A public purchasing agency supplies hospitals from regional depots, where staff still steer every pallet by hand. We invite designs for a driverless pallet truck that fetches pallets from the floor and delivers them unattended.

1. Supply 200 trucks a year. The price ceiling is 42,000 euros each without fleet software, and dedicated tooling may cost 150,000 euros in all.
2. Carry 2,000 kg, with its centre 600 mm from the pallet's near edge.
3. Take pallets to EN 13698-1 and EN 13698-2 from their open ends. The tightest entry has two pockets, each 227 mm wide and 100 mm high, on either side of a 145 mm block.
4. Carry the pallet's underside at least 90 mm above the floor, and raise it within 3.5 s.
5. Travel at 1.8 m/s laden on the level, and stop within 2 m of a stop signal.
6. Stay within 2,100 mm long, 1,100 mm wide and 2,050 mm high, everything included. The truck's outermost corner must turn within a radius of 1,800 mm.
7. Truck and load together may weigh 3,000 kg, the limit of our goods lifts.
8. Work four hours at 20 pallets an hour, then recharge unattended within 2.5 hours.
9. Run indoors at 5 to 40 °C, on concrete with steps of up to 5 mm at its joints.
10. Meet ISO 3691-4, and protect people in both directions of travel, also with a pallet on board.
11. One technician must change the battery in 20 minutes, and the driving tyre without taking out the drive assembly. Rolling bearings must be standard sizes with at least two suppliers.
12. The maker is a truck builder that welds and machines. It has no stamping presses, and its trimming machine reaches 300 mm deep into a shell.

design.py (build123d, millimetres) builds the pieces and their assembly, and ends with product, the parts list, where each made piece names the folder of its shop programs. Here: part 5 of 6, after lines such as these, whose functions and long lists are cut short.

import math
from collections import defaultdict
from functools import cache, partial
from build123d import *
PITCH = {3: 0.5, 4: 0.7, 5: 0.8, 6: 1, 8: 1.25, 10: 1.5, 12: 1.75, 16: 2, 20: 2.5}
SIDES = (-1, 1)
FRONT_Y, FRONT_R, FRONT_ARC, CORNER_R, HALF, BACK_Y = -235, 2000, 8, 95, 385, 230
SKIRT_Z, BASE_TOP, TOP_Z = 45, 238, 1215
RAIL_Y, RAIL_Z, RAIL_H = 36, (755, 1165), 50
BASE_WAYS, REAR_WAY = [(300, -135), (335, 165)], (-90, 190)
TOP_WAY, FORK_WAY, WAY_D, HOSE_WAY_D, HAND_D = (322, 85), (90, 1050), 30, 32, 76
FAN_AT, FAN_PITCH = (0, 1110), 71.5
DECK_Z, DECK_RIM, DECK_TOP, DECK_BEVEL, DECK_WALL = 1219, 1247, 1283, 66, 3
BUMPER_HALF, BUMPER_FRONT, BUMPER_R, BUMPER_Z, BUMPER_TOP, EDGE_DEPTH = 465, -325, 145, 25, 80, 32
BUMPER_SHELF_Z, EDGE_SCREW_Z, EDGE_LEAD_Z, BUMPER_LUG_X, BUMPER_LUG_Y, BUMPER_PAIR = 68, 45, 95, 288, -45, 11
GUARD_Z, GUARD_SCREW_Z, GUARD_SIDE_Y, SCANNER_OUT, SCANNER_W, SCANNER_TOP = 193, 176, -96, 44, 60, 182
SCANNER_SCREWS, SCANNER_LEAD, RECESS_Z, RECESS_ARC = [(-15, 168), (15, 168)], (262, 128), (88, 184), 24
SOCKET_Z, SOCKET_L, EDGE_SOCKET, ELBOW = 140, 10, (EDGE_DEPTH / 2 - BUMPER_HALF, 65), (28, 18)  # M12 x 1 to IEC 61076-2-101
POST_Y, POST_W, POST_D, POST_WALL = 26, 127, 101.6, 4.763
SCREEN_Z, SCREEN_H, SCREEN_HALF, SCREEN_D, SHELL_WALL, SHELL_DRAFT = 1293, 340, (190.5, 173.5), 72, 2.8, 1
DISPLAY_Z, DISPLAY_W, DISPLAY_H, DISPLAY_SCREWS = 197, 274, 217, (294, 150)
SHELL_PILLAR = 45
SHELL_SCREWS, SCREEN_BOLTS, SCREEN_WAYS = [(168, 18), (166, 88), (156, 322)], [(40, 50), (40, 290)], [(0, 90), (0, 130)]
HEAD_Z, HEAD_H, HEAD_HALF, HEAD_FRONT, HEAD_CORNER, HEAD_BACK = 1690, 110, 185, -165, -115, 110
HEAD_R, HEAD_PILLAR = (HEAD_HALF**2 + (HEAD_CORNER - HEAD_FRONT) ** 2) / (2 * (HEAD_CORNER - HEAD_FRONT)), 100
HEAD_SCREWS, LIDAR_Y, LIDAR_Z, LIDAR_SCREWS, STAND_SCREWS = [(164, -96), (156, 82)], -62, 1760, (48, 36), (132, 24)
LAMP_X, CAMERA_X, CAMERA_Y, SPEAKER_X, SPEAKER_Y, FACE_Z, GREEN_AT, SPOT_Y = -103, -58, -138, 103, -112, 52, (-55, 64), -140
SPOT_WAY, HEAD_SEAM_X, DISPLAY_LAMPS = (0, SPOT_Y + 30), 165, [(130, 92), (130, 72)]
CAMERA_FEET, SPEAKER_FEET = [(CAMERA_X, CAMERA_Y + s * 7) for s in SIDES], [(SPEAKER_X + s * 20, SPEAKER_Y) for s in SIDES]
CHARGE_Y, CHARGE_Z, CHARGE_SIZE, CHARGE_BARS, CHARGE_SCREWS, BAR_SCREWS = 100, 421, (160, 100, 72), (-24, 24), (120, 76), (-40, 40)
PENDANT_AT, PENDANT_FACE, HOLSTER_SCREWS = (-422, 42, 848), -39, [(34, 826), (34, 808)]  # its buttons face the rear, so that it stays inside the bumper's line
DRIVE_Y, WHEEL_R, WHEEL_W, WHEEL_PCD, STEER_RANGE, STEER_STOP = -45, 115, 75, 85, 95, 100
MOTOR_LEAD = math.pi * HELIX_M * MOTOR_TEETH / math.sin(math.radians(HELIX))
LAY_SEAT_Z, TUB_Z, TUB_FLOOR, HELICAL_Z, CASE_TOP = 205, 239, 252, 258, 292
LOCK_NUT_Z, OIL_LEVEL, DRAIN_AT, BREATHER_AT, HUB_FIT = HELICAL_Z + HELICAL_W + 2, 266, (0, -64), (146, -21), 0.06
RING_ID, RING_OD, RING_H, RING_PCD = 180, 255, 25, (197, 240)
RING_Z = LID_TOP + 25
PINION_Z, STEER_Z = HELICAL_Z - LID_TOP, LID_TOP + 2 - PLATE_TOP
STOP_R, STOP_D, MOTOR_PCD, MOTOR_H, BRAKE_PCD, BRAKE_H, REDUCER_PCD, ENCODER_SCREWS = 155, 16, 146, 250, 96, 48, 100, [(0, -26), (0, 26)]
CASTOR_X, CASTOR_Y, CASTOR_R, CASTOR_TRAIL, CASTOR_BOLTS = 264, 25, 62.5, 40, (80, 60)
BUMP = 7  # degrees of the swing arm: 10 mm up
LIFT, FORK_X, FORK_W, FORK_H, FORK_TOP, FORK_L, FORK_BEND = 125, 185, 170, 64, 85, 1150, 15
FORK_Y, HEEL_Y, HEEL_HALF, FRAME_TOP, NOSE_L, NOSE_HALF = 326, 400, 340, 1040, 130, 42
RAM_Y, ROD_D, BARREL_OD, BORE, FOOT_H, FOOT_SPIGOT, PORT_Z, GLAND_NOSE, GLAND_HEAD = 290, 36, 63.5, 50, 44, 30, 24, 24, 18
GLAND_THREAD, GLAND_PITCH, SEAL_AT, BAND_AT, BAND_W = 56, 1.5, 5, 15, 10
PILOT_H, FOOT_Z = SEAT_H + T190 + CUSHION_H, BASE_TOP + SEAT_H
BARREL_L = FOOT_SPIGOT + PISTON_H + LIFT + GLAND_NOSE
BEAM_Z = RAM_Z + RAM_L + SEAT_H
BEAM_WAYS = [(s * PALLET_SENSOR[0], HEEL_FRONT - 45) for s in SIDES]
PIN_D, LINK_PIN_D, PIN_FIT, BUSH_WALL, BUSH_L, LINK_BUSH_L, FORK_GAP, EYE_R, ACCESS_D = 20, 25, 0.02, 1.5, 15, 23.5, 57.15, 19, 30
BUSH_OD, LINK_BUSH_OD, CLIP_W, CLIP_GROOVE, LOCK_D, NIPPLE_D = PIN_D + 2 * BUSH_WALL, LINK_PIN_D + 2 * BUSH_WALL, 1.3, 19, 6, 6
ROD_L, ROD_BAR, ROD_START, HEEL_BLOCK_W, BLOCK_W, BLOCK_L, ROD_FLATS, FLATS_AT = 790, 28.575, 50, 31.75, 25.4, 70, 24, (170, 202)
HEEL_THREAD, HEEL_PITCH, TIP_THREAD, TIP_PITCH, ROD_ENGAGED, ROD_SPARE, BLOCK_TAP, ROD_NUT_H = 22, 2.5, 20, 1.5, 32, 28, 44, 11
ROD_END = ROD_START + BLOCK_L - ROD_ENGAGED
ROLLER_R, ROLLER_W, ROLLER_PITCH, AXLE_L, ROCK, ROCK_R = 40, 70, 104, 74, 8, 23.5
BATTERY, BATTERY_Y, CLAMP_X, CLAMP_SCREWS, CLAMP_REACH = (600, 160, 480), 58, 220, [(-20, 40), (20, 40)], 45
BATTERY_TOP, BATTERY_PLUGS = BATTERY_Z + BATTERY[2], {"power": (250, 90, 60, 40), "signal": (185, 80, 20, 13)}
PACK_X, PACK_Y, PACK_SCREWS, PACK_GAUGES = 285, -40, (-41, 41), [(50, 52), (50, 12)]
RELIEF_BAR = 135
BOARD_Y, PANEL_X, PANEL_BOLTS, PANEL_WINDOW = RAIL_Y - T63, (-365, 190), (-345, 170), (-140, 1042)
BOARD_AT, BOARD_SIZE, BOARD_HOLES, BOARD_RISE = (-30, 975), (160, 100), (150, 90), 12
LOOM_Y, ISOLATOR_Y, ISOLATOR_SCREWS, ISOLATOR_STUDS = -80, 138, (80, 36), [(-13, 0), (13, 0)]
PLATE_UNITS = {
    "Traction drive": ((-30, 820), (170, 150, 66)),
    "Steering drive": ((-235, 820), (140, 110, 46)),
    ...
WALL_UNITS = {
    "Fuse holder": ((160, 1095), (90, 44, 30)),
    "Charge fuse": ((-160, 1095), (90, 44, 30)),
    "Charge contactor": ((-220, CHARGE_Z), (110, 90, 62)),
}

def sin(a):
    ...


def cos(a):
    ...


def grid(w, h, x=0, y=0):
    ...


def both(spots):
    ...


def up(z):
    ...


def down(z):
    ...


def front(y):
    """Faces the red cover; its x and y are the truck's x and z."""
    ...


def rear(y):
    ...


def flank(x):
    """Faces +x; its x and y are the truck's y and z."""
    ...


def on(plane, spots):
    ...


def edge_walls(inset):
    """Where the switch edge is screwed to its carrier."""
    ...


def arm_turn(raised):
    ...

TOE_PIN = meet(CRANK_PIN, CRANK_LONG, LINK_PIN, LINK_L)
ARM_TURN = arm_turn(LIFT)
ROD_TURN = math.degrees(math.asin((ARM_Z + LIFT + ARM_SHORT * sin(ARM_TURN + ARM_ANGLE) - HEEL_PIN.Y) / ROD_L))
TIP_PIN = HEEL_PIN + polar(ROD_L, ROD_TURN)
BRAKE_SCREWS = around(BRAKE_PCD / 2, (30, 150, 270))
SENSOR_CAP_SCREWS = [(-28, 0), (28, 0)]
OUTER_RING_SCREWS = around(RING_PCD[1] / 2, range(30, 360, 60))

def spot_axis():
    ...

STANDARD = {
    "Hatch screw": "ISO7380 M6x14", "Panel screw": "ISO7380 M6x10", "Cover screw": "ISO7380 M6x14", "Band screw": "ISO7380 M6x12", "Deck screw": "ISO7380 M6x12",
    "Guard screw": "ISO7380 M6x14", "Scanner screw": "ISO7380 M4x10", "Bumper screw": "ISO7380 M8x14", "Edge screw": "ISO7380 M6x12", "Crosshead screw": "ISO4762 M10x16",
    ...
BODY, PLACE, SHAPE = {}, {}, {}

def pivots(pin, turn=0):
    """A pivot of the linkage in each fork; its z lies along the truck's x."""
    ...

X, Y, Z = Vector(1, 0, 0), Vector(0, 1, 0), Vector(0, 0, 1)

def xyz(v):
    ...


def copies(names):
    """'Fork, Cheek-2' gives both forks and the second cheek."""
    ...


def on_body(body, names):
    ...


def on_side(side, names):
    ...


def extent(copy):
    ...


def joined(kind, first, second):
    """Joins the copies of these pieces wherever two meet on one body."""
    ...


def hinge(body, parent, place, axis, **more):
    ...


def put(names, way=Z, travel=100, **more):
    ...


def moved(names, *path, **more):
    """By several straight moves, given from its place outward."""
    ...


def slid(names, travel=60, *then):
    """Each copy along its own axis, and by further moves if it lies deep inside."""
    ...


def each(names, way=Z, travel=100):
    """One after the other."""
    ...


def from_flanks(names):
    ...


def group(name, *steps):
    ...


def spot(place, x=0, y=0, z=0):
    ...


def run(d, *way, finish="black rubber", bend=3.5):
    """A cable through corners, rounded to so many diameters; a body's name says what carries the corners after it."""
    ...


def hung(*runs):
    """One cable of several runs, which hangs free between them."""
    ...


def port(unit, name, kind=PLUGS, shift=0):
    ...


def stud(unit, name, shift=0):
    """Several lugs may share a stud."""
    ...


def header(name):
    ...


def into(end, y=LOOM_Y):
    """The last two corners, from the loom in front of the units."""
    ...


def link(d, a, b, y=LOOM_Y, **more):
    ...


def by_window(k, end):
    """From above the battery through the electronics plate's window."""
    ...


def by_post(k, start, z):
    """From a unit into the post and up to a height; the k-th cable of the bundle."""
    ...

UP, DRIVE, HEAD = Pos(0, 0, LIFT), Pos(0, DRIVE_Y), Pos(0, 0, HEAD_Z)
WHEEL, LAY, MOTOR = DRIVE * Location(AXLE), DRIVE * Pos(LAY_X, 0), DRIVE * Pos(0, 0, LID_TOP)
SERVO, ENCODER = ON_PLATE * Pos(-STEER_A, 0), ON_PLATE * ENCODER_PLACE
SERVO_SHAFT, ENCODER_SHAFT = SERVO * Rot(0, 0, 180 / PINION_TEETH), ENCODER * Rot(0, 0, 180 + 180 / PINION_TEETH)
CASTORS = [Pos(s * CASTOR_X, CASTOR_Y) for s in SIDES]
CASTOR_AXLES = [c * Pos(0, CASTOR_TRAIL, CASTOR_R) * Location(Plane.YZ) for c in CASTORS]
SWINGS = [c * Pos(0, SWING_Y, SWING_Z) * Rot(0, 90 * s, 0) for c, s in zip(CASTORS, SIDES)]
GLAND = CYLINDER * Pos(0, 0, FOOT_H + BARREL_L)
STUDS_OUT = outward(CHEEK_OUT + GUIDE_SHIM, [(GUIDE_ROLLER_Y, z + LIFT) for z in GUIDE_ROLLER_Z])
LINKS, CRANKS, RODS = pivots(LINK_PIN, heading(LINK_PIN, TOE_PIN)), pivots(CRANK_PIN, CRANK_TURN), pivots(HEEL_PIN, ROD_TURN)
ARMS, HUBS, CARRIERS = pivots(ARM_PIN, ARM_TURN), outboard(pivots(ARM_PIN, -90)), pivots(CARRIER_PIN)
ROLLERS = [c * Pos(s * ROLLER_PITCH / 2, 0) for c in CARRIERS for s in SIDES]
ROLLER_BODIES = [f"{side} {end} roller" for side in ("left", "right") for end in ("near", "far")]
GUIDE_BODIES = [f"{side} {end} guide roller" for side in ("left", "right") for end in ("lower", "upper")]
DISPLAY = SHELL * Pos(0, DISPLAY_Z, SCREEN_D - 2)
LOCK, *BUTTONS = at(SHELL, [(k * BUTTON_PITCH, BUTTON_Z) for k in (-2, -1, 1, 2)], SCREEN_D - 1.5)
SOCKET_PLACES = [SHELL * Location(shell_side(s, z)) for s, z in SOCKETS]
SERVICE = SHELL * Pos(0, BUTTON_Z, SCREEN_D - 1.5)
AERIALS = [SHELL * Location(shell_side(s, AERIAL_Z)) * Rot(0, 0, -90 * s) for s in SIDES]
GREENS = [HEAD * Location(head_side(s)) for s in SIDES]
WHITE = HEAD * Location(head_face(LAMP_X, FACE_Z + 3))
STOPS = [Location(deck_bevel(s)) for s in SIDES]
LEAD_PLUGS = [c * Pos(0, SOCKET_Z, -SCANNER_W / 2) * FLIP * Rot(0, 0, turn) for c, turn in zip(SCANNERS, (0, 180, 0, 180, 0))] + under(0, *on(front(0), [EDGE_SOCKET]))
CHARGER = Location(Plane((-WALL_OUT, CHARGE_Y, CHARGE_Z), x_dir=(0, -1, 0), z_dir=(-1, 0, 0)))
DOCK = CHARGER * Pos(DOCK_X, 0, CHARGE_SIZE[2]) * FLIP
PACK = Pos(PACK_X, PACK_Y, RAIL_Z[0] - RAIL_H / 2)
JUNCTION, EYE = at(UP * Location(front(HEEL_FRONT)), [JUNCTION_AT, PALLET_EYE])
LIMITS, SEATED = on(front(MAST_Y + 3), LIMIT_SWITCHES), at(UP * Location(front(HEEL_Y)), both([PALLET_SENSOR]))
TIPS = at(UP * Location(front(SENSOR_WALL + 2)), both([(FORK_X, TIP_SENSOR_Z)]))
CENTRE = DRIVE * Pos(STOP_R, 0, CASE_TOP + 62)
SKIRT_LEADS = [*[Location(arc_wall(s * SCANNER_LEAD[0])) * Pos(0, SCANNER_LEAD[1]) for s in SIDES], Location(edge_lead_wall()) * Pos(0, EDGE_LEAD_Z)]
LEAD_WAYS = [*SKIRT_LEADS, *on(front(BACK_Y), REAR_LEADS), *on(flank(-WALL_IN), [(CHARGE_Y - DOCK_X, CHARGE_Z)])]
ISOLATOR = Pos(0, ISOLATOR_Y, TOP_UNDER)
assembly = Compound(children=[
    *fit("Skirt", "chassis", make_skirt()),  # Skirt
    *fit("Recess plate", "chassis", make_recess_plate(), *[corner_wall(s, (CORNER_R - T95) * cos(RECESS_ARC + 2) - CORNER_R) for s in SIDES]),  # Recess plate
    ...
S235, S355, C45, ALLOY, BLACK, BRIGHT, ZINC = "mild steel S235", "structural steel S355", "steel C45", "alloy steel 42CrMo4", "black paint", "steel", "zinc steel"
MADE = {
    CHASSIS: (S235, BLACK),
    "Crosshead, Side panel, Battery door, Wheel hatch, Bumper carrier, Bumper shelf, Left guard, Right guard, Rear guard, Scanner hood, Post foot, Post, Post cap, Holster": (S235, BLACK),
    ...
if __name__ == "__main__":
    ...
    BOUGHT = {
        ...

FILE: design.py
        "shim ring DIN 988 42 x 52 x 0.5": {"Lower bearing shim": (BRIGHT, 3)},
        "shim ring DIN 988 37 x 47 x 0.5": {"Upper bearing shim": (BRIGHT, 3)},
        "mast roller shim 20 x 48 x 2": {"Guide shim": (BRIGHT, 23)},
        "shim ring DIN 988 25 x 35 x 1.5": {"Link shim": (BRIGHT, 5)},
        "taper plug DIN 906 M10 x 1": {"Oil plug": (ZINC, 5)},
        "breather plug M10 x 1": {"Breather": ("brass", 15)},
        "shaft end washer 6.6 x 28 x 3": {"Pinion washer": (ZINC, 14)},
        "swing-arm swivel castor 125 x 40, 450 kg, holes 80 x 60, with bump buffers, without springs": {
            "Castor plate": (ZINC, 1100), "Castor fork": (ZINC, 2200), "Castor arm": (ZINC, 620), "Castor pin": (ZINC, 140),
            "Castor wheel": ("#c9862b polyurethane", 900), "Castor bush": (ZINC, 16), "Castor shield": (ZINC, 70),
        },
        "wrapped bronze flanged bush with grease pockets ISO 3547 25 x 28 x 25": {"Pivot bush": ("bronze", 32)},
        "grease nipple DIN 3405 A M6": {"Grease nipple": (ZINC, 2)},
        "thin nut DIN 439 M22": {"Rod nut": (ZINC, 43)},
        "thin nut DIN 80705 M20 x 1.5": {"Tip nut": (ZINC, 15)},
        "PTFE-lined flanged bush ISO 3547 20 x 23 x 16.5": {"Arm bush": (ZINC, 15)},
        "polyurethane load roller 80 x 70": {"Load roller": ("#c9862b polyurethane", 750)},
        "shim ring DIN 988 20 x 28 x 1.8": {"Roller shim": (BRIGHT, 4)},
        "spring pin ISO 8752 6 x 32": {"Lock pin": ("blackened steel", 4.5)},
        "spring pin ISO 8752 6 x 30": {"Spring pin": ("blackened steel", 4)},
        "spring pin ISO 8752 6 x 20": {"Rock pin": ("blackened steel", 3)},
        "combined mast roller bearing 62.5 mm with M20 stud": {"Guide stud": (BRIGHT, 620), "Guide roller": (BRIGHT, 320)},
        "slit guide ring 36 x 39 x 9.8, PTFE": {"Rod guide ring": ("brown plastic", 3)},
        "slit guide ring 47 x 50 x 9.8, PTFE": {"Piston guide ring": ("brown plastic", 4)},
        "piston seal 50 x 42 x 5.6 NBR": {"Piston seal": ("black rubber", 4)},
        "wiper seal 36 x 44 x 7 NBR": {"Wiper": ("black rubber", 4)},
        "conical seat DIN 6319 D 23.2": {"Conical seat": ("blackened steel", 32)},
        "spherical washer DIN 6319 C 21": {"Spherical washer": ("blackened steel", 20)},
        "rubber washer 21 x 44 x 4.6 NBR": {"Cushion": ("black rubber", 7)},
        "rubber washer 6.4 x 18 x 1.5 EPDM": {"Cover pad": ("black rubber", 0.4)},
        "large washer ISO 7093, 6.4 x 18 x 1.6": {"Cover washer": (ZINC, 3)},
        "hose fitting R1/4, 250 bar": {"Hose fitting": (ZINC, 80)},
        f"hydraulic power pack 24 V 2 kW, relief {RELIEF_BAR} bar, with valves, pressure switch and two-channel pressure sensor": {"Power pack": ("dark grey paint", 13600)},
        "LiFePO4 battery 24 V 200 Ah with protection board and thermistors": {"Battery": ("dark grey paint", 58000)},
        "traction inverter 24 V 250 A with safe torque off": {"Traction drive": ("aluminium", 2200)},
        "servo drive 24 V 50 A with safe torque off": {"Steering drive": ("aluminium", 750)},
        "two-channel safety controller 24 V 8 W with speed monitor and inputs for five scanners": {"Safety controller": ("yellow plastic", 600)},
        "fanless industrial computer 24 V 35 W": {"Computer": ("dark grey paint", 1500)},
        "Ethernet switch and radio 24 V 6 W": {"Router": ("blue paint", 400)},
        "isolated converter 24 V to 24 V 15 A, fused": {"Converter": ("aluminium", 350)},
        "battery isolator switch 250 A": {"Isolator": ("red plastic", 330)},
        "fuse holder with fuse 250 A": {"Fuse holder": ("black plastic", 130)},
        "fuse holder with fuse 125 A": {"Charge fuse": ("black plastic", 120)},
        "fuse block with three feed studs and fuses 50 A, 20 A, 2 x 15 A and 2 x 5 A": {"Branch fuses": ("black plastic", 260)},
        "two-pole charge contactor 125 A with mirror contact, coil 24 V 12 W": {"Charge contactor": ("black plastic", 850)},
        "capacitor buffer module 24 V 22 mF with blocking diode": {"Brake buffer": ("black plastic", 190)},
        "coded safety proximity sensor M12 x 1, range 10 mm, 24 V": {"Dock switch": ("black plastic", 20)},
        "copper ferrule 35 mm2": {"Bar ferrule": ("copper", 13)},
        "main contactor 250 A with mirror contact, coil 24 V 12 W": {"Contactor": ("black plastic", 550)},
        "precharge relay with resistor 2.2 ohm, 24 V 2 W": {"Precharge unit": ("black plastic", 140)},
        "fan 80 x 25, 24 V 3 W": {"Fan": ("black plastic", 85)},
        "sensor junction box, four ways": {"Junction box": ("dark grey plastic", 120)},
        "inductive proximity sensor M12 x 1, range 4 mm, 24 V": {"Inductive switch": ("nickel", 25)},
        "photoelectric sensor M12 x 1, 24 V": {"Optical switch": ("nickel", 25)},
        "emergency stop 22 mm, two breaking contacts": {"Stop switch": ("yellow plastic", 45), "Stop button": ("red plastic", 15)},
        "tube plug 4 x 1.5 inch, LDPE": {"Tube plug": ("black plastic", 18)},
        "push-in grommet 12 x 6": {"Small grommet": ("black rubber", 1)},
        "push-in grommet 18 x 11": {"Large grommet": ("black rubber", 2)},
        "slit push-in grommet 25 x 6": {"Slit grommet": ("black rubber", 6)},
        "push-in grommet 30 x 24": {f"{place} grommet": ("black rubber", 4) for place in ("Base", "Screen", "Beam")},
        "push-in grommet 76 x 72": {"Top grommet": ("black rubber", 7)},
        "push-in flush pull 120 x 90, ABS": {"Door pull": ("black plastic", 60)},
        "oblong grommet 110 x 34": {"Window grommet": ("black rubber", 7)},
        "ring nut M22 x 1": {"Stop nut": ("black plastic", 2)},
        "ring nut M19 x 1": {"Button nut": ("nickel", 7)},
        "ring nut M30 x 1": {"White lamp nut": ("nickel", 12)},
        "safety bumper edge, rubber on an aluminium rail": {"Switch edge": ("black rubber", 1700)},
        "safety laser scanner 270 degrees, 24 V 4 W": {"Scanner": ("#2b5f9e paint", 200), "Scanner optic": ("black plastic", 50)},
        "touch display 12.1 inch, 24 V 15 W": {"Display": ("black plastic", 1900), "Display glass": ("#5a5059 plastic", 170)},
        "lit push button 19 mm, 24 V": {"Panel button": ("stainless steel", 25), "Start lens": ("#22c060 plastic", 0.3), "Reset lens": ("#4a7dff plastic", 0.3)},
        "key switch 19 mm, 24 V": {"Key switch": ("stainless steel", 40), "Switch key": ("nickel", 8)},
        "panel socket M12": {"Panel socket": ("nickel", 18)},
        "dual-band aerial": {"Aerial": ("black plastic", 15)},
        "3D lidar 24 V 7 W": {"Lidar": ("dark grey paint", 350)},
        "depth camera, USB 5 V 3 W": {"Camera": ("dark grey paint", 75)},
        "time-of-flight pallet camera, Ethernet, 24 V 8 W": {"Pallet camera": ("dark grey paint", 250)},
        "voice sounder 24 V 10 W": {"Speaker": ("black plastic", 200)},
        "blue LED spot lamp 24 V 6 W": {"Spot lamp": ("dark grey paint", 230), "Spot lens": ("#1e50ff plastic", 30)},
        "green LED signal lamp 24 V 2 W": {"Signal lamp": ("black plastic", 40), "Signal lens": ("#22e0a0 plastic", 25)},
        "white LED lamp 24 V 3 W": {"White lamp": ("black plastic", 45), "White lens": ("white plastic", 6)},
        "hand pendant 24 V with enabling switch": {"Pendant": ("#f0a818 plastic", 374), "Pendant stop": ("red plastic", 3), "Pendant knob": ("black plastic", 3)},
        "angled cable plug M12": {"Lead plug": ("black plastic", 15)},
        "cable plug M12": {"Pendant plug": ("nickel", 30)},
        "hexagon spacer M6 x 65": {"Deck pillar": (ZINC, 42)},
        "hexagon spacer M4 x 100": {"Head pillar": (ZINC, 32)},
        "hexagon spacer M4 x 45": {"Shell pillar": (ZINC, 14)},
        "hexagon spacer M3 x 12": {"Board pillar": ("brass", 2)},
    }  # fmt: skip

    def threads(d, plane, spots, depth, male=False, pitch=None):
        """Threads that run down from a plane, in the piece's own frame."""
        return [{"male": male, "d": d, "pitch": pitch or PITCH[d], "from": xyz(spot(p)), "to": xyz(spot(p, z=-depth))} for p in on(plane, spots)]

    AXIS = [(0, 0)]

    THREADS = {
        "Drive motor": threads(6, up(MOTOR_H), BRAKE_SCREWS, 16),
        "Brake": threads(4, up(BRAKE_H), SENSOR_CAP_SCREWS, 10),
        "Steering shaft": threads(6, down(STEER_Z + 1), AXIS, 18),
        "Slewing outer ring": threads(8, up(RING_H), OUTER_RING_SCREWS, RING_H),
        "Guide stud": threads(20, up(-15), AXIS, 25, True),
        "Bevel pinion": threads(25, up(CASE_TOP), AXIS, CASE_TOP - LOCK_NUT_Z + 1, True, 1.5),
        "Lock nut": threads(25, up(7), AXIS, 7, False, 1.5),
        "Breather": threads(10, up(0), AXIS, 8, True, 1),
        "Rod bar": [t for end, d, pitch in ((down(ROD_END), HEEL_THREAD, HEEL_PITCH), (up(ROD_L - ROD_END), TIP_THREAD, TIP_PITCH)) for t in threads(d, end, AXIS, ROD_ENGAGED + ROD_SPARE - 2 * pitch - 1, True, pitch)],
        "Heel block": threads(HEEL_THREAD, flank(ROD_START + BLOCK_L), AXIS, BLOCK_TAP, False, HEEL_PITCH),
        "Rod block": threads(TIP_THREAD, flank(ROD_START + BLOCK_L), AXIS, BLOCK_TAP, False, TIP_PITCH),
        "Rod nut": threads(HEEL_THREAD, up(ROD_NUT_H), AXIS, ROD_NUT_H, False, HEEL_PITCH),
        "Tip nut": threads(TIP_THREAD, up(6), AXIS, 6, False, TIP_PITCH),
        "Grease nipple": threads(NIPPLE_D, up(0), AXIS, 4, True),
        "Lead plug": threads(12, up(SOCKET_L + 0.5), AXIS, SOCKET_L + 0.5, False, 1),
        "Pendant plug": threads(12, up(12.5), AXIS, 9.5, False, 1),
        "Oil plug": threads(10, up(0), AXIS, 10, True, 1),
        "Hose fitting": threads(13.157, up(0), AXIS, 11, True, 1.337),
        "Cylinder foot": threads(13.157, front(0.5 - BARREL_OD / 2), [(0, PORT_Z)], 14, False, 1.337),
        "Cylinder barrel": threads(GLAND_THREAD, up(BARREL_L), AXIS, GLAND_NOSE, False, GLAND_PITCH),
        "Cylinder gland": threads(GLAND_THREAD, up(-4), AXIS, GLAND_NOSE - 4, True, GLAND_PITCH),
        "Power pack": threads(10, rear(RAIL_Y - PACK_Y), [(x, RAIL_H / 2) for x in PACK_SCREWS], 20),
        "Battery": threads(8, up(BATTERY_TOP), both([(CLAMP_X, BACK_Y - CLAMP_REACH)]), 16),
        "Switch edge": [t for w in edge_walls(EDGE_DEPTH) for t in threads(6, Plane(w.origin, w.x_dir, -w.z_dir), [(0, -EDGE_SCREW_Z)], 12)],
        "Scanner": [t for s in SIDES for t in threads(4, Plane((s * SCANNER_W / 2, 0, 0), (0, 0, -s), (s, 0, 0)), SCANNER_SCREWS, 9)],
        "Lidar": threads(4, down(0), grid(*LIDAR_SCREWS), 9),
        "Camera": threads(4, down(0), [(x - CAMERA_X, y - CAMERA_Y) for x, y in CAMERA_FEET], 9),
        "Speaker": threads(4, down(0), [(x - SPEAKER_X, y - SPEAKER_Y) for x, y in SPEAKER_FEET], 9),
        "Spot lamp": threads(8, up(16), AXIS, 16, True),
        "Aerial": threads(8, up(0), AXIS, 11, True),
    }
    for name, d, length in (("Deck pillar", 6, DECK_TOP - DECK_WALL - TOP_Z), ("Head pillar", 4, HEAD_PILLAR), ("Shell pillar", 4, SHELL_PILLAR), ("Board pillar", 3, BOARD_RISE)):
        THREADS[name] = threads(d, up(0), AXIS, 6, True) + threads(d, up(length), AXIS, 2.5 * d)
    for name, d, length in (("Signal lamp", 12, 14), ("White lamp", 30, 22), ("Panel button", 19, 28), ("Key switch", 19, 28), ("Stop switch", 22, 40)):
        THREADS[name] = threads(d, up(0), AXIS, length, True, 1)
    THREADS["Panel socket"] = threads(12, up(12), AXIS, 28, True, 1)
    THREADS["Scanner"] += threads(12, up(-SCANNER_W / 2), [(0, SOCKET_Z)], SOCKET_L, True, 1)
    THREADS["Switch edge"] += threads(12, front(0), [EDGE_SOCKET], SOCKET_L, True, 1)
    for name, d in (("Stop nut", 22), ("Button nut", 19), ("White lamp nut", 30)):
        THREADS[name] = threads(d, up(5), AXIS, 5, False, 1)
    for name in ("Inductive switch", "Optical switch", "Dock switch"):
        THREADS[name] = threads(12, up(42), AXIS, 42, True, 1)

    pieces = {name: {"bought": size} for name, size in STANDARD.items()}
    for name in ("Hatch screw", "Hatch washer", "Guard screw", "Scanner screw", "Bumper screw", "Cover screw"):
        pieces[name]["finish"] = ZINC
    for names, (material, finish) in MADE.items():
        pieces |= {name: {"folder": name.lower().replace(" ", "_"), "material": material, "finish": finish} for name in names.split(", ")}
    for sold_as, parts in BOUGHT.items():
        pieces |= {name: {"bought": sold_as, "finish": finish, "grams": grams} for name, (finish, grams) in parts.items()}
    for name in ("Rod guide ring", "Piston guide ring", "Carrier circlip", "Castor circlip", "Pinion circlip"):
        pieces[name]["flexible"] = True
    for name, some in THREADS.items():
        pieces[name]["threads"] = some

    # MAG fillet welds
    WELDS = {
        "Base deck": "Skirt, Bulkhead, Side plate, Pedestal, Link lug",
        "Pedestal": "Pedestal pad",
        "Skirt": "Bulkhead, Bumper lug, Recess plate",
        "Bulkhead": "Side plate, Top plate, Battery shelf, Link lug, Upright, Cylinder seat, Gusset",
        "Side plate": "Top plate, Rail, Battery shelf, Cover tab",
        "Top plate": "Cover tab-1, Cover tab-2",
        "Upright": "Crosshead lug",
        "Cylinder seat": "Gusset",
        "Heel plate": "Fork, Fork tie, Cheek, Crank lug, Ram beam, Gusset",
        "Fork": "Fork nose, Fork tie, Pivot plate, Cheek, Crank lug",
        "Ram beam": "Cheek, Fork tie, Gusset, Beam web",
        "Beam web": "Cheek",
        "Link block": "Link plate",
        "Rod block": "Rod clevis",
        "Heel block": "Rod clevis",
        "Drive plate": "Stop block",
        "Cylinder foot": "Cylinder barrel",
        "Bumper shelf": "Bumper carrier",
        "Scanner hood": "Left guard, Right guard, Rear guard",
        "Post": "Post foot, Post cap",
    }
    PRESSED = {
        "Pivot bush": "Link block, Crank, Roller arm",
        "Arm bush": "Roller arm",
        "Spring pin": "Arm pin",
        "Lock pin": "Link pin",
        "Pedestal dowel": "Pedestal pad",
        "Castor wheel": "Castor bearing outer",
        "Castor bush": "Castor bearing inner",
        "Gear case": "Shaft seal, Wheel bearing cup, Lower bearing outer, Lid dowel",
        "Side cover": "Cover bearing cup",
        "Case lid": "Stop pin",
        "Wheel shaft": "Wheel bearing cone, Cover bearing cone, Crown wheel, Wheel hub",
        "Bevel pinion": "Lower bearing inner, Upper bearing inner, Helical wheel",
        "Motor rotor": "Motor pinion",
        "Load roller": "Roller bearing outer",
        "Post cap": "Cap dowel",
        "Cylinder gland": "Wiper",
        "Rock pin": "Carrier plate",
        "Tube plug": "Crosshead",
        "Door pull": "Battery door",
        "Skirt": "Slit grommet-1, Slit grommet-2, Slit grommet-3",
        "Slit grommet": "Side plate, Bulkhead",
        "Small grommet": "Sensor plate",
        "Large grommet": "Side plate",
        "Base grommet": "Base deck",
        "Top grommet": "Top plate",
        "Screen grommet": "Screen back",
        "Beam grommet": "Ram beam",
        "Window grommet": "Electronics plate",
        "Shell insert": "Screen shell",  # melted in
    }
    joins = [j for kind, pairs in (("weld", WELDS), ("press", PRESSED)) for a, b in pairs.items() for j in joined(kind, a, b)]
    joins += [["Encoder magnet-1", "Motor rotor-1", "glue"], ["Post collar-1", "Deck-1", "glue"], ["Pendant-1", "Holster-1", "rests"], *joined("solder", "Bar ferrule", "Charging bar")]
    CLIPPED = {"Pinion circlip": "Motor rotor", "Castor circlip": "Castor pin", "Carrier circlip": "Carrier pin"}
    joins += [j for clip, shaft in CLIPPED.items() for j in joined("clamp", clip, shaft)]

    joints = [
        hinge("steering", "chassis", DRIVE * Pos(0, 0, RING_Z), Z, range=[-STEER_RANGE, STEER_RANGE]),
        hinge("drive wheel", "steering", WHEEL, X),
        hinge("layshaft", "steering", LAY * Pos(0, 0, HELICAL_Z), Z),
        hinge("rotor", "steering", MOTOR, Z),
        hinge("steering pinion", "chassis", SERVO, Z),
        hinge("encoder pinion", "chassis", ENCODER, Z),
        {"name": "lift", "type": "slide", "on": "chassis", "moves": "fork frame", "at": xyz(spot(GLAND)), "axis": xyz(Z), "range": [-LIFT, 0]},
        *[hinge(body, "fork frame", place, X) for body, place in zip(GUIDE_BODIES, STUDS_OUT)],
    ]
    loops, LEVEL = [], ARM_TURN - arm_turn(0)
    for k, side in enumerate(("left", "right")):
        joints += [
            hinge(f"{side} castor", "chassis", CASTORS[k], Z),
            hinge(f"{side} suspension", f"{side} castor", SWINGS[k], X, range=[0, BUMP]),
            hinge(f"{side} castor wheel", f"{side} suspension", CASTOR_AXLES[k], X),
            hinge(f"{side} link", "chassis", LINKS[k], X),
            hinge(f"{side} crank", "fork frame", CRANKS[k], X),
            hinge(f"{side} rod", f"{side} crank", RODS[k], X),
            hinge(f"{side} roller arm", "fork frame", ARMS[k], X),
            hinge(f"{side} carrier", f"{side} roller arm", CARRIERS[k], X, range=[LEVEL - ROCK, ROCK]),
            *[hinge(ROLLER_BODIES[2 * k + i], f"{side} carrier", ROLLERS[2 * k + i], X) for i in (0, 1)],
        ]
        loops += [
            {"between": [f"{side} link", f"{side} crank"], "at": xyz(spot(pivots(TOE_PIN)[k])), "axis": xyz(X)},
            {"between": [f"{side} rod", f"{side} roller arm"], "at": xyz(spot(pivots(TIP_PIN)[k])), "axis": xyz(X)},
        ]

    def meeting(names, others):
        """The copies of the others that meet these."""
        return [j[1] for j in joined("", names, others)]

    def bushed(body):
        """Presses the bushes in from the flange's side, and screws in the grease nipples."""
        return slid(on_body(body, "Pivot bush, Arm bush"), LINK_BUSH_L + 1) + slid(on_body(body, "Grease nipple"), 10)

    def linkage(s, side):
        def pinned(k, travel, *lock):
            """The k-th short pin from the flank, then its lock pin."""
            n = 2 * k + (s + 3) // 2
            return moved(f"Link pin-{n}", X * s * travel) + slid(f"Lock pin-{n}", *lock)

        mine = lambda part, names: on_body(f"{side} {part}", names)
        plates = lambda some: [step for c in some for step in put([c], X * math.copysign(1, extent(c).center().X - s * FORK_X), 40)]
        shims, ahead = on_side(s, "Link shim"), Y * cos(ROD_TURN) + Z * sin(ROD_TURN)
        rollers = []
        for body, axle in zip([b for b in ROLLER_BODIES if side in b], mine("carrier", "Roller axle")):
            rings = [[outer, outer.replace("outer", "inner")] for outer in on_body(body, "Roller bearing outer")]
            rollers += group(body, put(on_body(body, "Load roller")), put(rings[0], X, 20), put(rings[1], -X, 20), put([axle], X, 80), slid(meeting([axle], "Roller shim"), 5))
        left, right = mine("carrier", "Carrier plate")[::-1]
        screws = lambda plate: slid(meeting([plate], "Axle screw"), 30)
        return [
            *group(f"{side} link", put(mine("link", "Link block")), plates(mine("link", "Link plate")), bushed(f"{side} link")),
            *[step for end, block in zip(("heel", "tip"), mine("rod", "Heel block, Rod block")) for step in group(f"{side} {end} clevis", put([block]), plates(meeting([block], "Rod clevis")))],
            *group(
                f"{side} rod", put(mine("rod", "Rod bar")), put(mine("rod", "Tip nut"), ahead, 50), put([f"@{side} tip clevis"], ahead, 40),
                put(mine("rod", "Rod nut"), -ahead, 50), put([f"@{side} heel clevis"], -ahead, 40),
            ),
            *group(f"{side} crank", put(mine("crank", "Crank")), bushed(f"{side} crank")),
            *group(f"{side} arm", put(mine("roller arm", "Roller arm")), bushed(f"{side} roller arm")),
            *rollers,
            *group(f"{side} carrier", put([left]), put([f"@{side} near roller"], X, 20), put([f"@{side} far roller"], X, 20), screws(left), put([right], X, 20), screws(right), slid(mine("carrier", "Rock pin"), 15)),
            *group(
                f"{side} linkage", put([f"@{side} rod"]), put([f"@{side} crank"], Z, 80), put(shims[4:], -Z, 60), pinned(3, 100), put([f"@{side} link"], Z, 80), pinned(1, 100),
                put([f"@{side} arm"], -Z, 120), pinned(4, 120), put([f"@{side} carrier"], -Z, 120), put(mine("carrier", "Carrier pin"), X * s, 140), put(mine("carrier", "Carrier circlip"), in_place="opened"),
            ),
            *put([f"@{side} linkage"], -Z, 320), *moved(shims[:2], Z * 120, -Y * 500), *pinned(0, 260, 140, -Y * 500), *moved(shims[2:4], -Y * 50, -Z * 260), *pinned(2, 220),
            *slid(on_side(s, "Arm pin"), 175), *slid(on_side(s, "Spring pin"), 50),
        ]  # fmt: skip

    def castor(s, side):
        mine = lambda names: on_side(s, names)
        # Each bush is pressed into its loose bearing, with a sleeve under the inner ring; the bearing is then pressed into the wheel by its outer ring
        bearings, seated = [], []
        for k, (outer, inner, bush) in enumerate(zip(mine("Castor bearing outer"), mine("Castor bearing inner"), mine("Castor bush")), 1):
            bearings += group(f"{side} castor bearing {k}", put([outer, inner]), slid([bush], 25))
            seated += put([f"@{side} castor bearing {k}"], Plane(PLACE[outer]).z_dir, 25)
        return [
            *bearings,
            *group(f"{side} castor wheel", put(mine("Castor wheel")), seated, slid(mine("Castor shield"), 10)),
            *group(
                f"{side} castor", put(mine("Castor plate, Castor fork")), put(mine("Suspension spring"), -Z), put(mine("Castor arm"), -Z), slid(mine("Castor pin"), 90), put(mine("Castor circlip"), in_place="opened"),
                put([f"@{side} castor wheel"], -Z, 170), slid(mine("Castor axle"), 85), slid(mine("Castor nut"), 25),
            ),
            *each(mine("Castor shim"), -Z, 240), *put([f"@{side} castor"], -Z, 240),
            *[step for bolt in mine("Castor bolt") for step in moved([bolt], -Z * 23, X * math.copysign(42, extent(bolt).center().X - s * CASTOR_X), -Z * 220)],
        ]  # fmt: skip

    def guarded(k, name, way):
        """A scanner in its hood, on its guard."""
        mine = lambda piece, count=1: copies(piece)[k * count : (k + 1) * count]
        return [
            *group(name.lower(), put(name), put(mine("Scanner hood"), -Z), put(mine("Scanner") + mine("Scanner optic"), -Z), slid(mine("Scanner screw", 4), 15), slid(mine("Lead plug"), 15)),
            *put([f"@{name.lower()}"], way, 120), *slid(mine("Guard screw", 2), 20),
        ]  # fmt: skip

    PLATE_SCREWS, WALL_SCREWS = [meeting(", ".join(units), "Unit screw") for units in (PLATE_UNITS, WALL_UNITS)]
    order = [
        *put("Base deck"), *put("Pedestal"), *put("Pedestal pad"), *put("Skirt", -Y, 500), *put("Recess plate", -Z, 160), *put("Bulkhead", Y), *put("Link lug"), *from_flanks("Side plate"),
        *put("Battery shelf", Z, 750), *each("Rail", -Y, 300), *put("Top plate"), *slid("Cover tab"), *put("Bumper lug", -Z),
        *put("Upright", Y), *from_flanks("Crosshead lug"), *put("Cylinder seat", Y), *put(on_body("chassis", "Gusset"), Y),
        *slid("Pedestal dowel", 25), *put("Slide strip", X, 700), *slid("Strip screw", 20),
        *slid("Large grommet", 12), *slid("Slit grommet", 12), *slid("Cable gland", 12, -Y * 500),
        *slid("Base grommet, Top grommet", 12), *group("charger", put("Charging block"), slid("Dock switch", 75), slid("Dock nut", 50)), *put(["@charger"], -X), *slid("Block screw", 30),
        *[step for k in (1, 2) for step in group(f"bar {k}", put(f"Charging bar-{k}"), put(f"Bar ferrule-{k}", X, 10)) + put([f"@bar {k}"], -X)], *slid("Bar screw", 25),
        *slid("Inductive switch-2, Inductive switch-3"), *slid("Switch nut-2, Switch nut-3", 50, -Z * 60, -Y * 500),

        *group("gland", put("Cylinder gland"), put("Rod guide ring", in_place="opened"), put("Wiper", Z, 10)),
        *group("piston", put("Piston"), put("Piston seal, Piston guide ring", in_place="opened")),
        *group("cylinder", put("Cylinder foot"), put("Cylinder barrel")),
        *put("Conical seat-1"), *put("Spherical washer-1"), *put(["@cylinder"], Z, 50), *put("Cushion-1", -Z, 20), *slid("End washer-1", 20), *slid("End screw-1", 35), *slid("Hose fitting"),
        *put(["@piston"], Z, 200), *put(["@gland"], Z, 280), *put("Spherical washer-2"), *put("Conical seat-2"), *guarded(2, "Rear guard-1", Y), *guarded(3, "Rear guard-2", Y), *guarded(4, "Rear guard-3", Y),
        *group(
            "fork frame", put("Heel plate"), put("Fork", -Z), put("Fork nose", -Z), put("Fork tie", -Y), put("Pivot plate", -Z), put("Crank lug, Cheek", -Y, 150), put("Ram beam", -Y, 150),
            put(on_body("fork frame", "Gusset"), -Y), put("Beam web", -Y), slid("Beam grommet", 12), slid("Guide shim", 10), from_flanks("Guide stud, Guide roller"), slid("Guide nut", 30),
            slid("Optical switch"), slid(on_body("fork frame", "Switch nut"), 48), slid("Junction box, Pallet camera"), slid("Junction screw, Camera screw", 15),
        ),
        *put(["@fork frame"], Z, 1200), *put("Cushion-2", Z, 20), *slid("End washer-2", 20), *slid("End screw-2", 35),
        *linkage(-1, "left"), *linkage(1, "right"), *castor(-1, "left"), *castor(1, "right"),
        *put("Crosshead"), *slid("Crosshead screw"), *slid("Tube plug", 20), *put(", ".join(WALL_UNITS), -Y, 500), *slid(WALL_SCREWS, 500),

        # Tapered roller bearings come apart: each cone is pressed onto its shaft, and each cup onto its shim in the bare cover or case
        *group("wheel shaft", put("Wheel shaft"), put("Wheel bearing cone", -X, 80), put("Wheel key-2", Y, 10), put("Crown wheel", X, 60), put("Cover bearing cone", X, 20)),
        *group("layshaft", put("Bevel pinion"), put("Lower bearing inner"), put("Gear spacer"), put("Layshaft key", X, 10), put("Helical wheel"), put("Lock nut"), put("Upper bearing outer, Upper bearing inner", Z, 20)),
        *group("side cover", put("Side cover"), put("Cover bearing shim", -X, 25), put("Cover bearing cup", -X, 25), put("Cover O-ring", in_place="opened"), slid("Oil plug-1", 15)),
        *group(
            "motor", put("Drive motor, Motor rotor"), put("Motor key", -X, 10), put("Motor pinion", -Z, 35), put("Pinion circlip", in_place="opened"),
            put("Brake key", -X, 10), put("Brake, Brake disc"), slid("Brake screw", 65),
            put("Encoder magnet", Z, 5), put("Motor encoder", Z, 10), slid(on_body("steering", "Encoder screw"), 15),
        ),
        *group("drive plate", put("Drive plate"), put("Stop block", -Z)),
        *group("servo", put("Steering motor, Steering shaft"), put("Steering key", Plane(SERVO_SHAFT).x_dir, 10), put("Steering pinion", -Z), put("Pinion washer", -Z, 10), slid("Pinion screw", 20)),
        *group(
            "drive unit", put("Gear case"), put("Wheel bearing shim", X, 100), put("Wheel bearing cup", X, 100), put("Lower bearing shim"), put("Lower bearing outer"),
            put(["@wheel shaft"], X, 160), put(["@side cover"], X, 30), slid("Side cover screw", 25), put("Shaft seal", -X, 60), put(["@layshaft"], Z, 140), put("Upper bearing shim", Z, 10),
            put("Wheel key-1", Y, 10), put("Wheel hub", -X, 40), slid("End washer-3", 10), slid("End screw-3", 35), put("Wheel centre, Drive tyre", -X), slid("Wheel screw", 30),
            put("Lid dowel", Z, 15), put("Case lid", Z, 30), slid("Lid screw", 40), put("Stop pin", Z, 30), slid("Oil plug-2, Breather", 15),
            put(["@motor"], Z, 60, lead=MOTOR_LEAD, at=xyz(spot(MOTOR))), slid("Motor screw", 30), put("Steering gear", Z, 330), put("Slewing inner ring, Slewing outer ring", Z, 310), slid("Inner ring screw", 70),
            put(["@drive plate"], Z, 340), slid("Outer ring screw", 40), put(["@servo"], Z, 80), slid("Reducer screw", 280),
            put("Steering encoder, Encoder shaft", Z, 70), slid(on_body("chassis", "Encoder screw"), 15), put("Encoder key", Plane(ENCODER_SHAFT).x_dir, 10),
            put("Encoder pinion", -Z, 35), slid("Pinion set screw", 15), slid("Inductive switch-1"), slid("Switch nut-1", 35),
        ),
        *moved(["@drive unit"], Z * 12, -Y * 58, Z * 230, -Y * 500), *slid("Drive plate screw", 40),

        *group("post", put("Post foot"), put("Post"), put("Post cap"), put("Cap dowel", Z, 20)),
        *put(["@post"]), *slid("Post bolt", 120, -Y * 400), *moved("Isolator", -Z * 250, -Y * 400), *slid("Isolator screw", 120, -Y * 400),

        *put("Power pack", -Y, 300), *slid("Pack screw", 40, X * 250), *slid("Fan", 60, -Z * 150, -Y * 450), *slid("Fan screw", 60, -Z * 150, -Y * 450),
        *put("Battery", X, 700), *put("Battery clamp", Z, 30), *slid("Clamp screw", 20), *slid("Battery screw", 20),
        *group("electronics", put("Electronics plate"), put(", ".join(PLATE_UNITS), -Y), slid(PLATE_SCREWS, 15), slid("Window grommet", 10), slid("Board pillar", 10), slid("IO board"), slid("Board screw", 10)),
        *moved(["@electronics"], -Y * 100, -Z * 30, -Y * 300), *slid("Plate screw", 20),

        *group("bumper", put("Bumper shelf"), put("Bumper carrier", -Y, 350), put("Switch edge", -Y, 350), slid("Edge screw", 15), slid("Lead plug-6", 15)),
        *put(["@bumper"], -Y, 350), *slid("Bumper screw", 20), *guarded(0, "Left guard", -X - Y), *guarded(1, "Right guard", X - Y),
        *put("Wheel hatch", -Y), *slid("Hatch washer", 5), *slid("Hatch screw", 20),

        *slid("Deck pillar", 15),
        *group("deck", put("Deck"), put("Post collar"), [step for k in (1, 2) for step in slid(f"Stop switch-{k}, Stop button-{k}")], slid("Stop nut", 40)),
        *put(["@deck"], Z, 500), *slid("Deck washer", 5), *slid("Deck screw", 15),
        *put("Screen back", -Y), *slid("Screen bolt", 15), *slid("Screen grommet", 12),
        *group(
            "screen", put("Screen shell"), slid("Shell insert", 10), put("Display, Display glass", Y, 80), slid("Display screw", 15), slid("Panel button, Start lens, Reset lens, Key switch, Switch key, Panel socket, Aerial", 35),
            slid("Button nut", 28), slid("Socket nut", 15), slid("Aerial nut", 10), slid("Shell pillar", 10),
        ),
        *put(["@screen"], -Y), *slid("Shell screw", 15),
        *group("lidar", put("Lidar stand"), put("Lidar"), slid("Lidar screw", 15)),
        *group(
            "sensors", put("Sensor plate"), slid("Small grommet", 12), put(["@lidar"]), slid("Stand screw", 15), put("Camera, Speaker"), slid("Sensor screw", 15),
            put("Spot lamp, Spot lens", -Z, 30), slid("Spot lamp nut", 15),
        ),
        *put(["@sensors"]), *slid("Cap screw", 25), *slid("Head pillar", 10),
        *group("head", put("Head shell"), from_flanks("Signal lamp, Signal lens"), slid("Lamp nut", 15), slid("White lamp, White lens"), slid("White lamp nut", 22)),
        *put(["@head"], Z, 140), *slid("Head washer", 5), *slid("Head screw", 20),

        *put("Battery door", X), *slid("Door pull", 30), *put("Side panel", -X), *slid("Panel screw", 15), *from_flanks("Side band"), *slid("Band washer", 5), *slid("Band screw", 15),
        *put("Red cover", -Y, 300), *slid("Cover pad", 5), *slid("Cover washer", 5), *slid("Cover screw", 15),
        *put("Holster", -X), *slid("Holster screw", 15), *put("Pendant, Pendant stop, Pendant knob", (0, 0.15, 1), 150), *slid("Pendant plug", 15),
    ]  # fmt: skip

    # Rails
    #   Battery 24 V, 200 Ah > 250 A fuse beside its plug > isolator > contactor 1 > contactor 2 > traction drive (240 A peak) and pump (150 A), which don't work at once: 35 mm2
    #   Each thinner positive lead starts at a fuse of the fuse block, whose three feeds are 35 mm2
    #   Contactor 2 > 50 A fuse > steering drive (40 A peak): 6 mm2. The precharge unit bridges contactor 2, with a 15 A fuse in each lead, and fills the drives' capacitors
    #   Isolator > two 5 A fuses > the drives' logic; > 20 A fuse > converter, 24 V 15 A > safety controller, computer, router and IO board: all stay alive after a stop
    #   Converter > display, 0.6 A; > sounder and on to the lidar, 0.7 A; > pallet camera, 0.3 A, by a pair in its lead that parts from it at the router's plug
    #   Charging bars, 29.2 V 100 A > two-pole charge contactor > 125 A fuse > isolator: 35 mm2. The bars are dead unless the truck stands still and the dock switch finds its charger
    # Drivers and inputs, each by its own cable below
    #   Traction drive: drive motor (three phases), motor encoder, the battery's CAN
    #   Steering drive: servo, its encoder, the absolute steering encoder
    #   Safety controller, inputs: two stop buttons, bumper edge, five scanners, pendant, reset button, dock switch, centre switch, fork sensors, three mirror contacts,
    #     and both channels of the motor encoder, of the steering encoder and of the pack's pressure sensor
    #   Safety controller, outputs: each contactor's coil, precharge, both drives' safe torque off, both poles of each brake coil, the loop that feeds pump solenoid and lowering valve
    #   IO board: pump solenoid, lowering valve, fan, green, white and blue lamps, button lamps; lift switches, a copy of the fork sensors' signals, key switch, two panel buttons
    #   Computer: display, camera, sounder, CAN. Router: lidar, pallet camera, aerials, service sockets
    # Speed and steering angle pick the scanners' fields. The truck travels with its forks raised: at 1.8 m/s cover first, 0.3 m/s forks first, 0.35 m/s at full lock
    # Over 110 % of the rated load the lift stops and travel is barred
    # A stop takes the torque off, opens all three contactors and the lift's loop, and cuts the brake's coils, whatever the drives do; a welded contact bars the reset
    # The buffer's capacitor then holds the brake's second stage off for 1 s, with or without a supply, so that the empty truck slows at 2.8 m/s2 and stays on its wheels
    # With a load on, the pack's mechanical pressure switch takes the capacitor out, and both stages fall at once: 13 %
    # Two- and many-core leads are drawn as one cable each, and their ties and ducts are left out
    RED, ORANGE, GREY = "red rubber", "orange rubber", "grey rubber"
    POWER, SIGNAL = [Vector(x, y, BATTERY_TOP + 28) for x, y, _, _ in BATTERY_PLUGS.values()]
    PLUS, MINUS = POWER - X * 20, POWER + X * 12
    PUMP_PLUS, PUMP_MINUS = [spot(PACK, x, -112, 204) for x in (-13, 13)]
    SWITCHED, LIVE = [spot(ISOLATOR, x, y, -26) for x, y in ISOLATOR_STUDS]
    BOX_TOP = spot(JUNCTION, 0, 27, 17)
    FUSED, CHARGED, LOOM_BACK = stud("Fuse holder", "out"), stud("Charge fuse", "in"), ISOLATOR_Y
    safety, traction, steering, computer, router, converter, fuses, precharge, buffer = [
        partial(port, unit) for unit in ("Safety controller", "Traction drive", "Steering drive", "Computer", "Router", "Converter", "Branch fuses", "Precharge unit", "Brake buffer")
    ]
    cables = [
        run(10, PLUS, (PLUS.X, PLUS.Y, FUSED.Z - 30), *into(stud("Fuse holder", "in"), LOOM_BACK), finish=RED),
        run(10, *reversed(into(FUSED, LOOM_BACK)), (LIVE.X, LIVE.Y, FUSED.Z + 25), LIVE, finish=RED),
        run(10, SWITCHED + X * 5, (SWITCHED.X + 5, SWITCHED.Y, 1090), (205, 60, 1090), (205, -100, 1060), *into(stud("Contactor-1", "in", -5), -100), finish=RED),
        run(10, SWITCHED - X * 5, (SWITCHED.X - 5, SWITCHED.Y, CHARGED.Z + 25), *into(CHARGED, LOOM_BACK), finish=RED),
        link(10, stud("Contactor-1", "out"), stud("Contactor-2", "in", -5), -90, finish=RED),
        link(10, stud("Contactor-2", "out", -5), stud("Traction drive", "plus", -5), -100, finish=RED),
        link(10, stud("Contactor-2", "out", 5), PUMP_PLUS, -188, finish=RED),
        run(10, MINUS - X * 6, MINUS + (-6, 0, 56), (MINUS.X - 6, -125, 1050), *into(stud("Traction drive", "minus"), -125)),
        run(10, MINUS + X * 6, MINUS + (6, 0, 42), (PUMP_MINUS.X, -188, 1030), *into(PUMP_MINUS, -188)),
        link(10, stud("Contactor-1", "in", 5), stud("Branch fuses", "live"), finish=RED, bend=3.2),
        link(10, stud("Contactor-2", "in", 5), stud("Branch fuses", "between"), -124, finish=RED),
        link(10, stud("Traction drive", "plus", 5), stud("Branch fuses", "switched"), -112, finish=RED),
        *[link(3, fuses(f"precharge {end}"), precharge(end), -40, finish=RED) for end in ("in", "out")],
        link(5, fuses("steering"), steering("plus"), -112, finish=RED),
        link(5, stud("Traction drive", "minus", -7), steering("minus"), -105),
        link(4, fuses("converter"), converter("plus"), -50, finish=RED),
        link(3, fuses("traction logic"), traction("logic"), -66, finish=RED),
        link(3, fuses("steering logic"), steering("logic"), -66, finish=RED),
        link(4, stud("Traction drive", "minus", 7), converter("minus"), -70),
        link(5, converter("safety"), safety("supply"), -88),
        link(5, converter("computer"), computer("supply")),
        link(5, converter("router"), router("supply"), -94),
        link(5, converter("board"), header("supply")),
        link(5, converter("pallet camera"), router("pallet camera") + X * 6, -100),
        *[link(4, safety(name), end, -72) for name, end in (
            ("contactor 1", port("Contactor-1", "coil")), ("contactor 2", port("Contactor-2", "coil")), ("precharge", precharge("coil")),
            ("traction", traction("torque off")), ("steering", steering("torque off")), ("lift", header("stop")), ("forks out", header("forks")), ("brake 2", buffer("in")),
        )],
        *[link(5, a, b, finish=GREY) for a, b in (
            (computer("router"), router("computer")), (computer("safety"), safety("computer")), (computer("can"), header("can")),
            (safety("bus"), steering("bus in")), (steering("bus out"), traction("bus")),
        )],
        run(5, SIGNAL, SIGNAL + Z * 38, *by_window(-1, traction("battery")), finish=GREY),
        *[link(4, spot(PACK, x, -100, z), end, -170) for (x, z), end in zip(PACK_GAUGES, (buffer("laden"), safety("pressure")))],
        run(4, spot(PACK, -25, -85, 185), spot(PACK, -85, -85, 185), *into(header("pump"))),
        run(4, spot(PACK, -44, -90, 32), spot(PACK, -85, -90, 32), (190, -90, 880), *into(header("valve"), -90)),
        run(3, (40, BACK_Y - 12, FAN_AT[1]), (70, BACK_Y - 12, FAN_AT[1]), (70, 150, 1042), (-92, 150, 1042), *by_window(4, header("fan"))),
        # The hose stays clear of the steering's sweep and of the link
        run(13, spot(PACK, 48, 60, -30), (PACK_X + 48, 20, 440), (PACK_X + 48, 162, 350), (110, 162, 345), (0, 162, FOOT_Z + PORT_Z), spot(PLACE["Hose fitting-1"], z=44)),
    ]  # fmt: skip

    # From the charging bars to their contactor, and on through the slot in the battery's shelf
    ONWARD = {
        "minus": (-348, [(-348, 148, POWER.Z - 14), (MINUS.X, 148, POWER.Z - 14), MINUS + (0, 20, -14)], "black rubber"),
        "plus": (-328, [(-328, 117, CHARGED.Z), *into(stud("Charge fuse", "out"), LOOM_BACK)], RED),
    }
    for z, (pole, (x, way, finish)) in zip(CHARGE_BARS, ONWARD.items()):
        cables += [
            run(10, spot(CHARGER, 0, z, CHARGE_SIZE[2] - 25), *into(stud("Charge contactor", f"{pole} bar"), CHARGE_Y), finish=finish),
            run(10, *reversed(into(stud("Charge contactor", pole), 117)), (x, 117, CHARGE_Z + z), *way, finish=finish),
        ]
    cables += [
        run(4, *reversed(into(port("Charge contactor", "coil"), 70)), (-325, LOOM_Y - 16, CHARGE_Z), (-325, LOOM_Y - 16, 880), *into(safety("charge"), LOOM_Y - 16)),
        run(5, spot(DOCK, z=50), spot(DOCK, z=115), (-335, LOOM_Y - 16, CHARGE_Z), (-335, LOOM_Y - 16, 880), *into(safety("dock"), LOOM_Y - 16)),
    ]

    # Loops to the drive unit, with a bight of slack for the steering
    def loop(d, start, body, end, way, finish="black rubber"):
        bight = [body, xyz(end + way * 75 - Y * 45 * way.Z - Z * 10 * way.Y), xyz(-Z)]
        return hung(run(d, start, start - Y * 20, finish=finish), {"through": [bight]}, run(d, body, end + way * 20, end))

    cables += [loop(9, stud("Traction drive", phase), "steering", spot(MOTOR, 14 * (k - 1), -70, MOTOR_H + 4), Z, ORANGE) for k, phase in enumerate("UVW")]
    cables += [
        *[loop(4, start, "steering", spot(MOTOR, 14 * s, -40, MOTOR_H + BRAKE_H), Z) for start, s in zip((buffer("coil"), safety("brake 1")), SIDES)],
        *[loop(5, start, "steering", spot(MOTOR, 8 * s, 0, MOTOR_H + BRAKE_H + 24), Z, GREY) for start, s in zip((safety("encoder"), traction("encoder")), SIDES)],
        loop(7, steering("servo"), "chassis", spot(SERVO, 0, -44, 180), -Y, ORANGE),
        loop(5, steering("servo encoder"), "chassis", spot(SERVO, 0, -44, 212), -Y, GREY),
        *[loop(5, start, "chassis", spot(ENCODER, 8 * s, 0, 44), Z, GREY) for start, s in zip((steering("steering encoder"), safety("angle")), SIDES)],
        run(4, *reversed(into(safety("centre"), -145)), (STOP_R, -145, 700), spot(CENTRE, z=120), spot(CENTRE, z=50)),
    ]  # fmt: skip

    # From the bumper and the rear scanners, up through the base deck
    def to_safety(k, name):
        x, y = -345 - 7 * k, LOOM_Y - 4 * k
        return (x, y, 320 + 8 * k), (x, y, 880), *into(safety(name), y)

    TAILS, (WAY_X, WAY_Y) = [spot(p, ELBOW[0], 0, ELBOW[1]) for p in LEAD_PLUGS], BASE_WAYS[1]

    cables += [
        run(5, TAILS[5], TAILS[5] + X * 18, TAILS[5] + (18, 45, 0), (-410, 110, EDGE_LEAD_Z), spot(SKIRT_LEADS[2], z=25), (-WAY_X - 4, WAY_Y, EDGE_LEAD_Z), (-WAY_X - 4, WAY_Y, 320), *to_safety(0, "edge")),
        run(5, TAILS[3], *[spot(LEAD_WAYS[4], z=z) for z in (BACK_Y - TAILS[3].Y, 30)], (4 - WAY_X, WAY_Y, 150), (4 - WAY_X, WAY_Y, 328), *to_safety(1, "outer scanner"), finish=GREY),
        run(5, TAILS[2], *[spot(LEAD_WAYS[3], z=z) for z in (BACK_Y - TAILS[2].Y, 35)], (*REAR_WAY, 160), (*REAR_WAY, 336), (-359, REAR_WAY[1], 336), *to_safety(2, "centre scanner"), finish=GREY),
        run(5, TAILS[4], *[spot(LEAD_WAYS[5], z=z) for z in (BACK_Y - TAILS[4].Y, 30)], (WAY_X - 4, WAY_Y, 150), (WAY_X - 4, WAY_Y, 312), (0, 212, 312), (-366, 212, 312), *to_safety(3, "right outer scanner"), finish=GREY),
    ]  # fmt: skip

    # To the fork frame, in hanging loops that roll as it lifts
    def to_frame(s, k, start, *way):
        x, z = s * FORK_WAY[0], FORK_WAY[1]
        fixed = run(6, *reversed(by_window(k, start)), (PANEL_WINDOW[0] + 12 * k, 150, PANEL_WINDOW[1]), (x, 150, z), (x, 280, z), (x, 280, z - 50), finish=GREY)
        return hung(fixed, run(6, "fork frame", (x, 280, 810), (x, 280, 750), (s * 10, 280, 750), (s * 10, 280, 1000), *way))

    EYE_TOP, EYE_WAY = spot(EYE, 0, 20, 17), (BEAM_WAYS[0][0], BEAM_WAYS[0][1] - 7)
    ROUND_TIE = [(x, y, BEAM_Z + LIFT - drop) for x, y, drop in ((*EYE_WAY, 25), (-106, FORK_Y - 12, 75), (-80, FORK_Y - 12, 105), (-60, EYE_TOP.Y, 185))]
    cables += [
        to_frame(1, 3, safety("forks in"), BOX_TOP + Z * 78, BOX_TOP),
        to_frame(-1, 0, router("pallet camera"), (*EYE_WAY, 1000), *ROUND_TIE, EYE_TOP + Z * 70, EYE_TOP),
    ]
    for k, (s, side) in enumerate(zip(SIDES, ("left", "right"))):
        (x, y), wall = BASE_WAYS[0], s * (FORK_X - 70)
        cross = [(x, y, 660), (x - 60, -175, 660), (-260, -175, 660)] if s > 0 else [(-x, y, 880)]
        beam = lambda dx, z: (BEAM_WAYS[k][0] + s * dx, BEAM_WAYS[k][1] + 2, z)
        to_box = lambda dx, x: (beam(dx, BEAM_Z + LIFT - 40), beam(dx, BOX_TOP.Z + 48 + dx), BOX_TOP + (s * x, 0, 48 + dx), BOX_TOP + X * s * x)
        cables += [
            run(5, TAILS[k], spot(LEAD_PLUGS[k], 80, 0, ELBOW[1]), *[spot(SKIRT_LEADS[k], z=z) for z in (26, -40)], (s * x, y, 150), *cross, *into(safety(f"{side} scanner")), finish=GREY),
            run(5, spot(STOPS[k], z=-40), spot(STOPS[k], z=-110), (s * 290, 130, 1070), (-176 + 12 * k, 130, 1042), *by_window(k - 3, safety(f"{side} stop"))),
            run(4, spot(LIMITS[k], z=50), spot(LIMITS[k], z=80 - 10 * k), (-128 + 12 * k, 170, 1042), *by_window(1 + k, header(("low", "high")[k]))),
            run(4, "fork frame", spot(SEATED[k], z=50), spot(SEATED[k], z=80), *to_box(-4, 12)),
            run(4, "fork frame", spot(TIPS[k], z=50), spot(TIPS[k], z=100), (wall, 1392, 70 + LIFT), (wall, FORK_Y - 20, 70 + LIFT), (wall, FORK_Y - 20, BEAM_Z + LIFT - 180), *to_box(4, 24)),
        ]

    # Up the post to the screen
    def to_screen(k, d, start, end, way, **more):
        x, z = 3.3 * (k % 6) - 8.25, SCREEN_Z + SCREEN_WAYS[0][1] + (4 if k < 6 else -4)
        near = end + way * 18
        return run(d, *by_post(k, start, z), (x, -16, z), (x, -42, z), (0.8 * near.X, -42, near.Z), near, end, **more)

    back = lambda place, depth: (spot(place, z=-depth), -Plane(place).z_dir)
    cables += [to_screen(k, 3, router(name), *back(AERIALS[k], 11)) for k, name in enumerate(("left aerial", "right aerial"))]
    for k, (place, start) in enumerate(zip([*SOCKET_PLACES, SERVICE], [safety("pendant"), router("left socket"), router("right socket"), computer("service")])):
        cables.append(to_screen(2 + k, 3, start, *back(place, 16), finish=GREY))
    for k, (place, start) in enumerate(zip([LOCK, *BUTTONS], [*[header("buttons") + X * x for x in (-3, 0, 3)], safety("reset")])):
        cables.append(to_screen(6 + k, 3, start, *back(place, 28)))
    cables.append(run(5, *by_post(10, computer("display"), SCREEN_Z + DISPLAY_Z - 70), spot(DISPLAY, 4, -70, -48), finish=GREY))
    cables.append(run(5, *by_post(19, converter("display"), SCREEN_Z + DISPLAY_Z - 70), spot(DISPLAY, -4, -70, -48)))

    # And to the head
    LOW, LENS, SPOT_BACK = HEAD_Z + 35, HEAD_Z + GREEN_AT[1], HEAD * Pos(0, SPOT_Y) * Location(spot_axis())
    cables += [
        run(4, *by_post(11, computer("sounder"), LOW), (SPEAKER_X, -10, LOW), (SPEAKER_X, SPEAKER_Y + 15, LOW)),
        run(3, *by_post(12, header("left green"), LENS), (-130, GREEN_AT[0], LENS), spot(GREENS[0], z=-14)),
        run(3, *by_post(13, header("white"), LOW + 20), (-75, -20, LOW + 20), spot(WHITE, z=-70), spot(WHITE, z=-22)),
        run(4, *by_post(14, computer("camera"), LOW), (CAMERA_X, -10, LOW), (CAMERA_X, CAMERA_Y + 13, LOW), finish=GREY),
        run(3, *by_post(15, header("spot"), LOW - 8), (*SPOT_WAY, LOW - 8), spot(SPOT_BACK, z=-56), spot(SPOT_BACK, z=-30)),
        run(5, *by_post(16, router("lidar"), LIDAR_Z + 15), (9, LIDAR_Y + 39, LIDAR_Z + 15), finish=GREY),
        run(3, *by_post(17, header("right green"), LENS), (130, GREEN_AT[0], LENS), spot(GREENS[1], z=-14)),
        run(5, *by_post(18, converter("head"), LOW), *into(Vector(SPEAKER_X + 8, SPEAKER_Y + 15, LOW), POST_Y)),
        link(5, Vector(SPEAKER_X + 8, SPEAKER_Y + 15, LOW + 8), Vector(20, LIDAR_Y + 39, LIDAR_Z + 15), 0),
    ]
    # The pendant's coiled cord
    CORD, TAIL = Vector(-406, -34, 1080), Vector(PENDANT_AT) + (0, -18, -140)
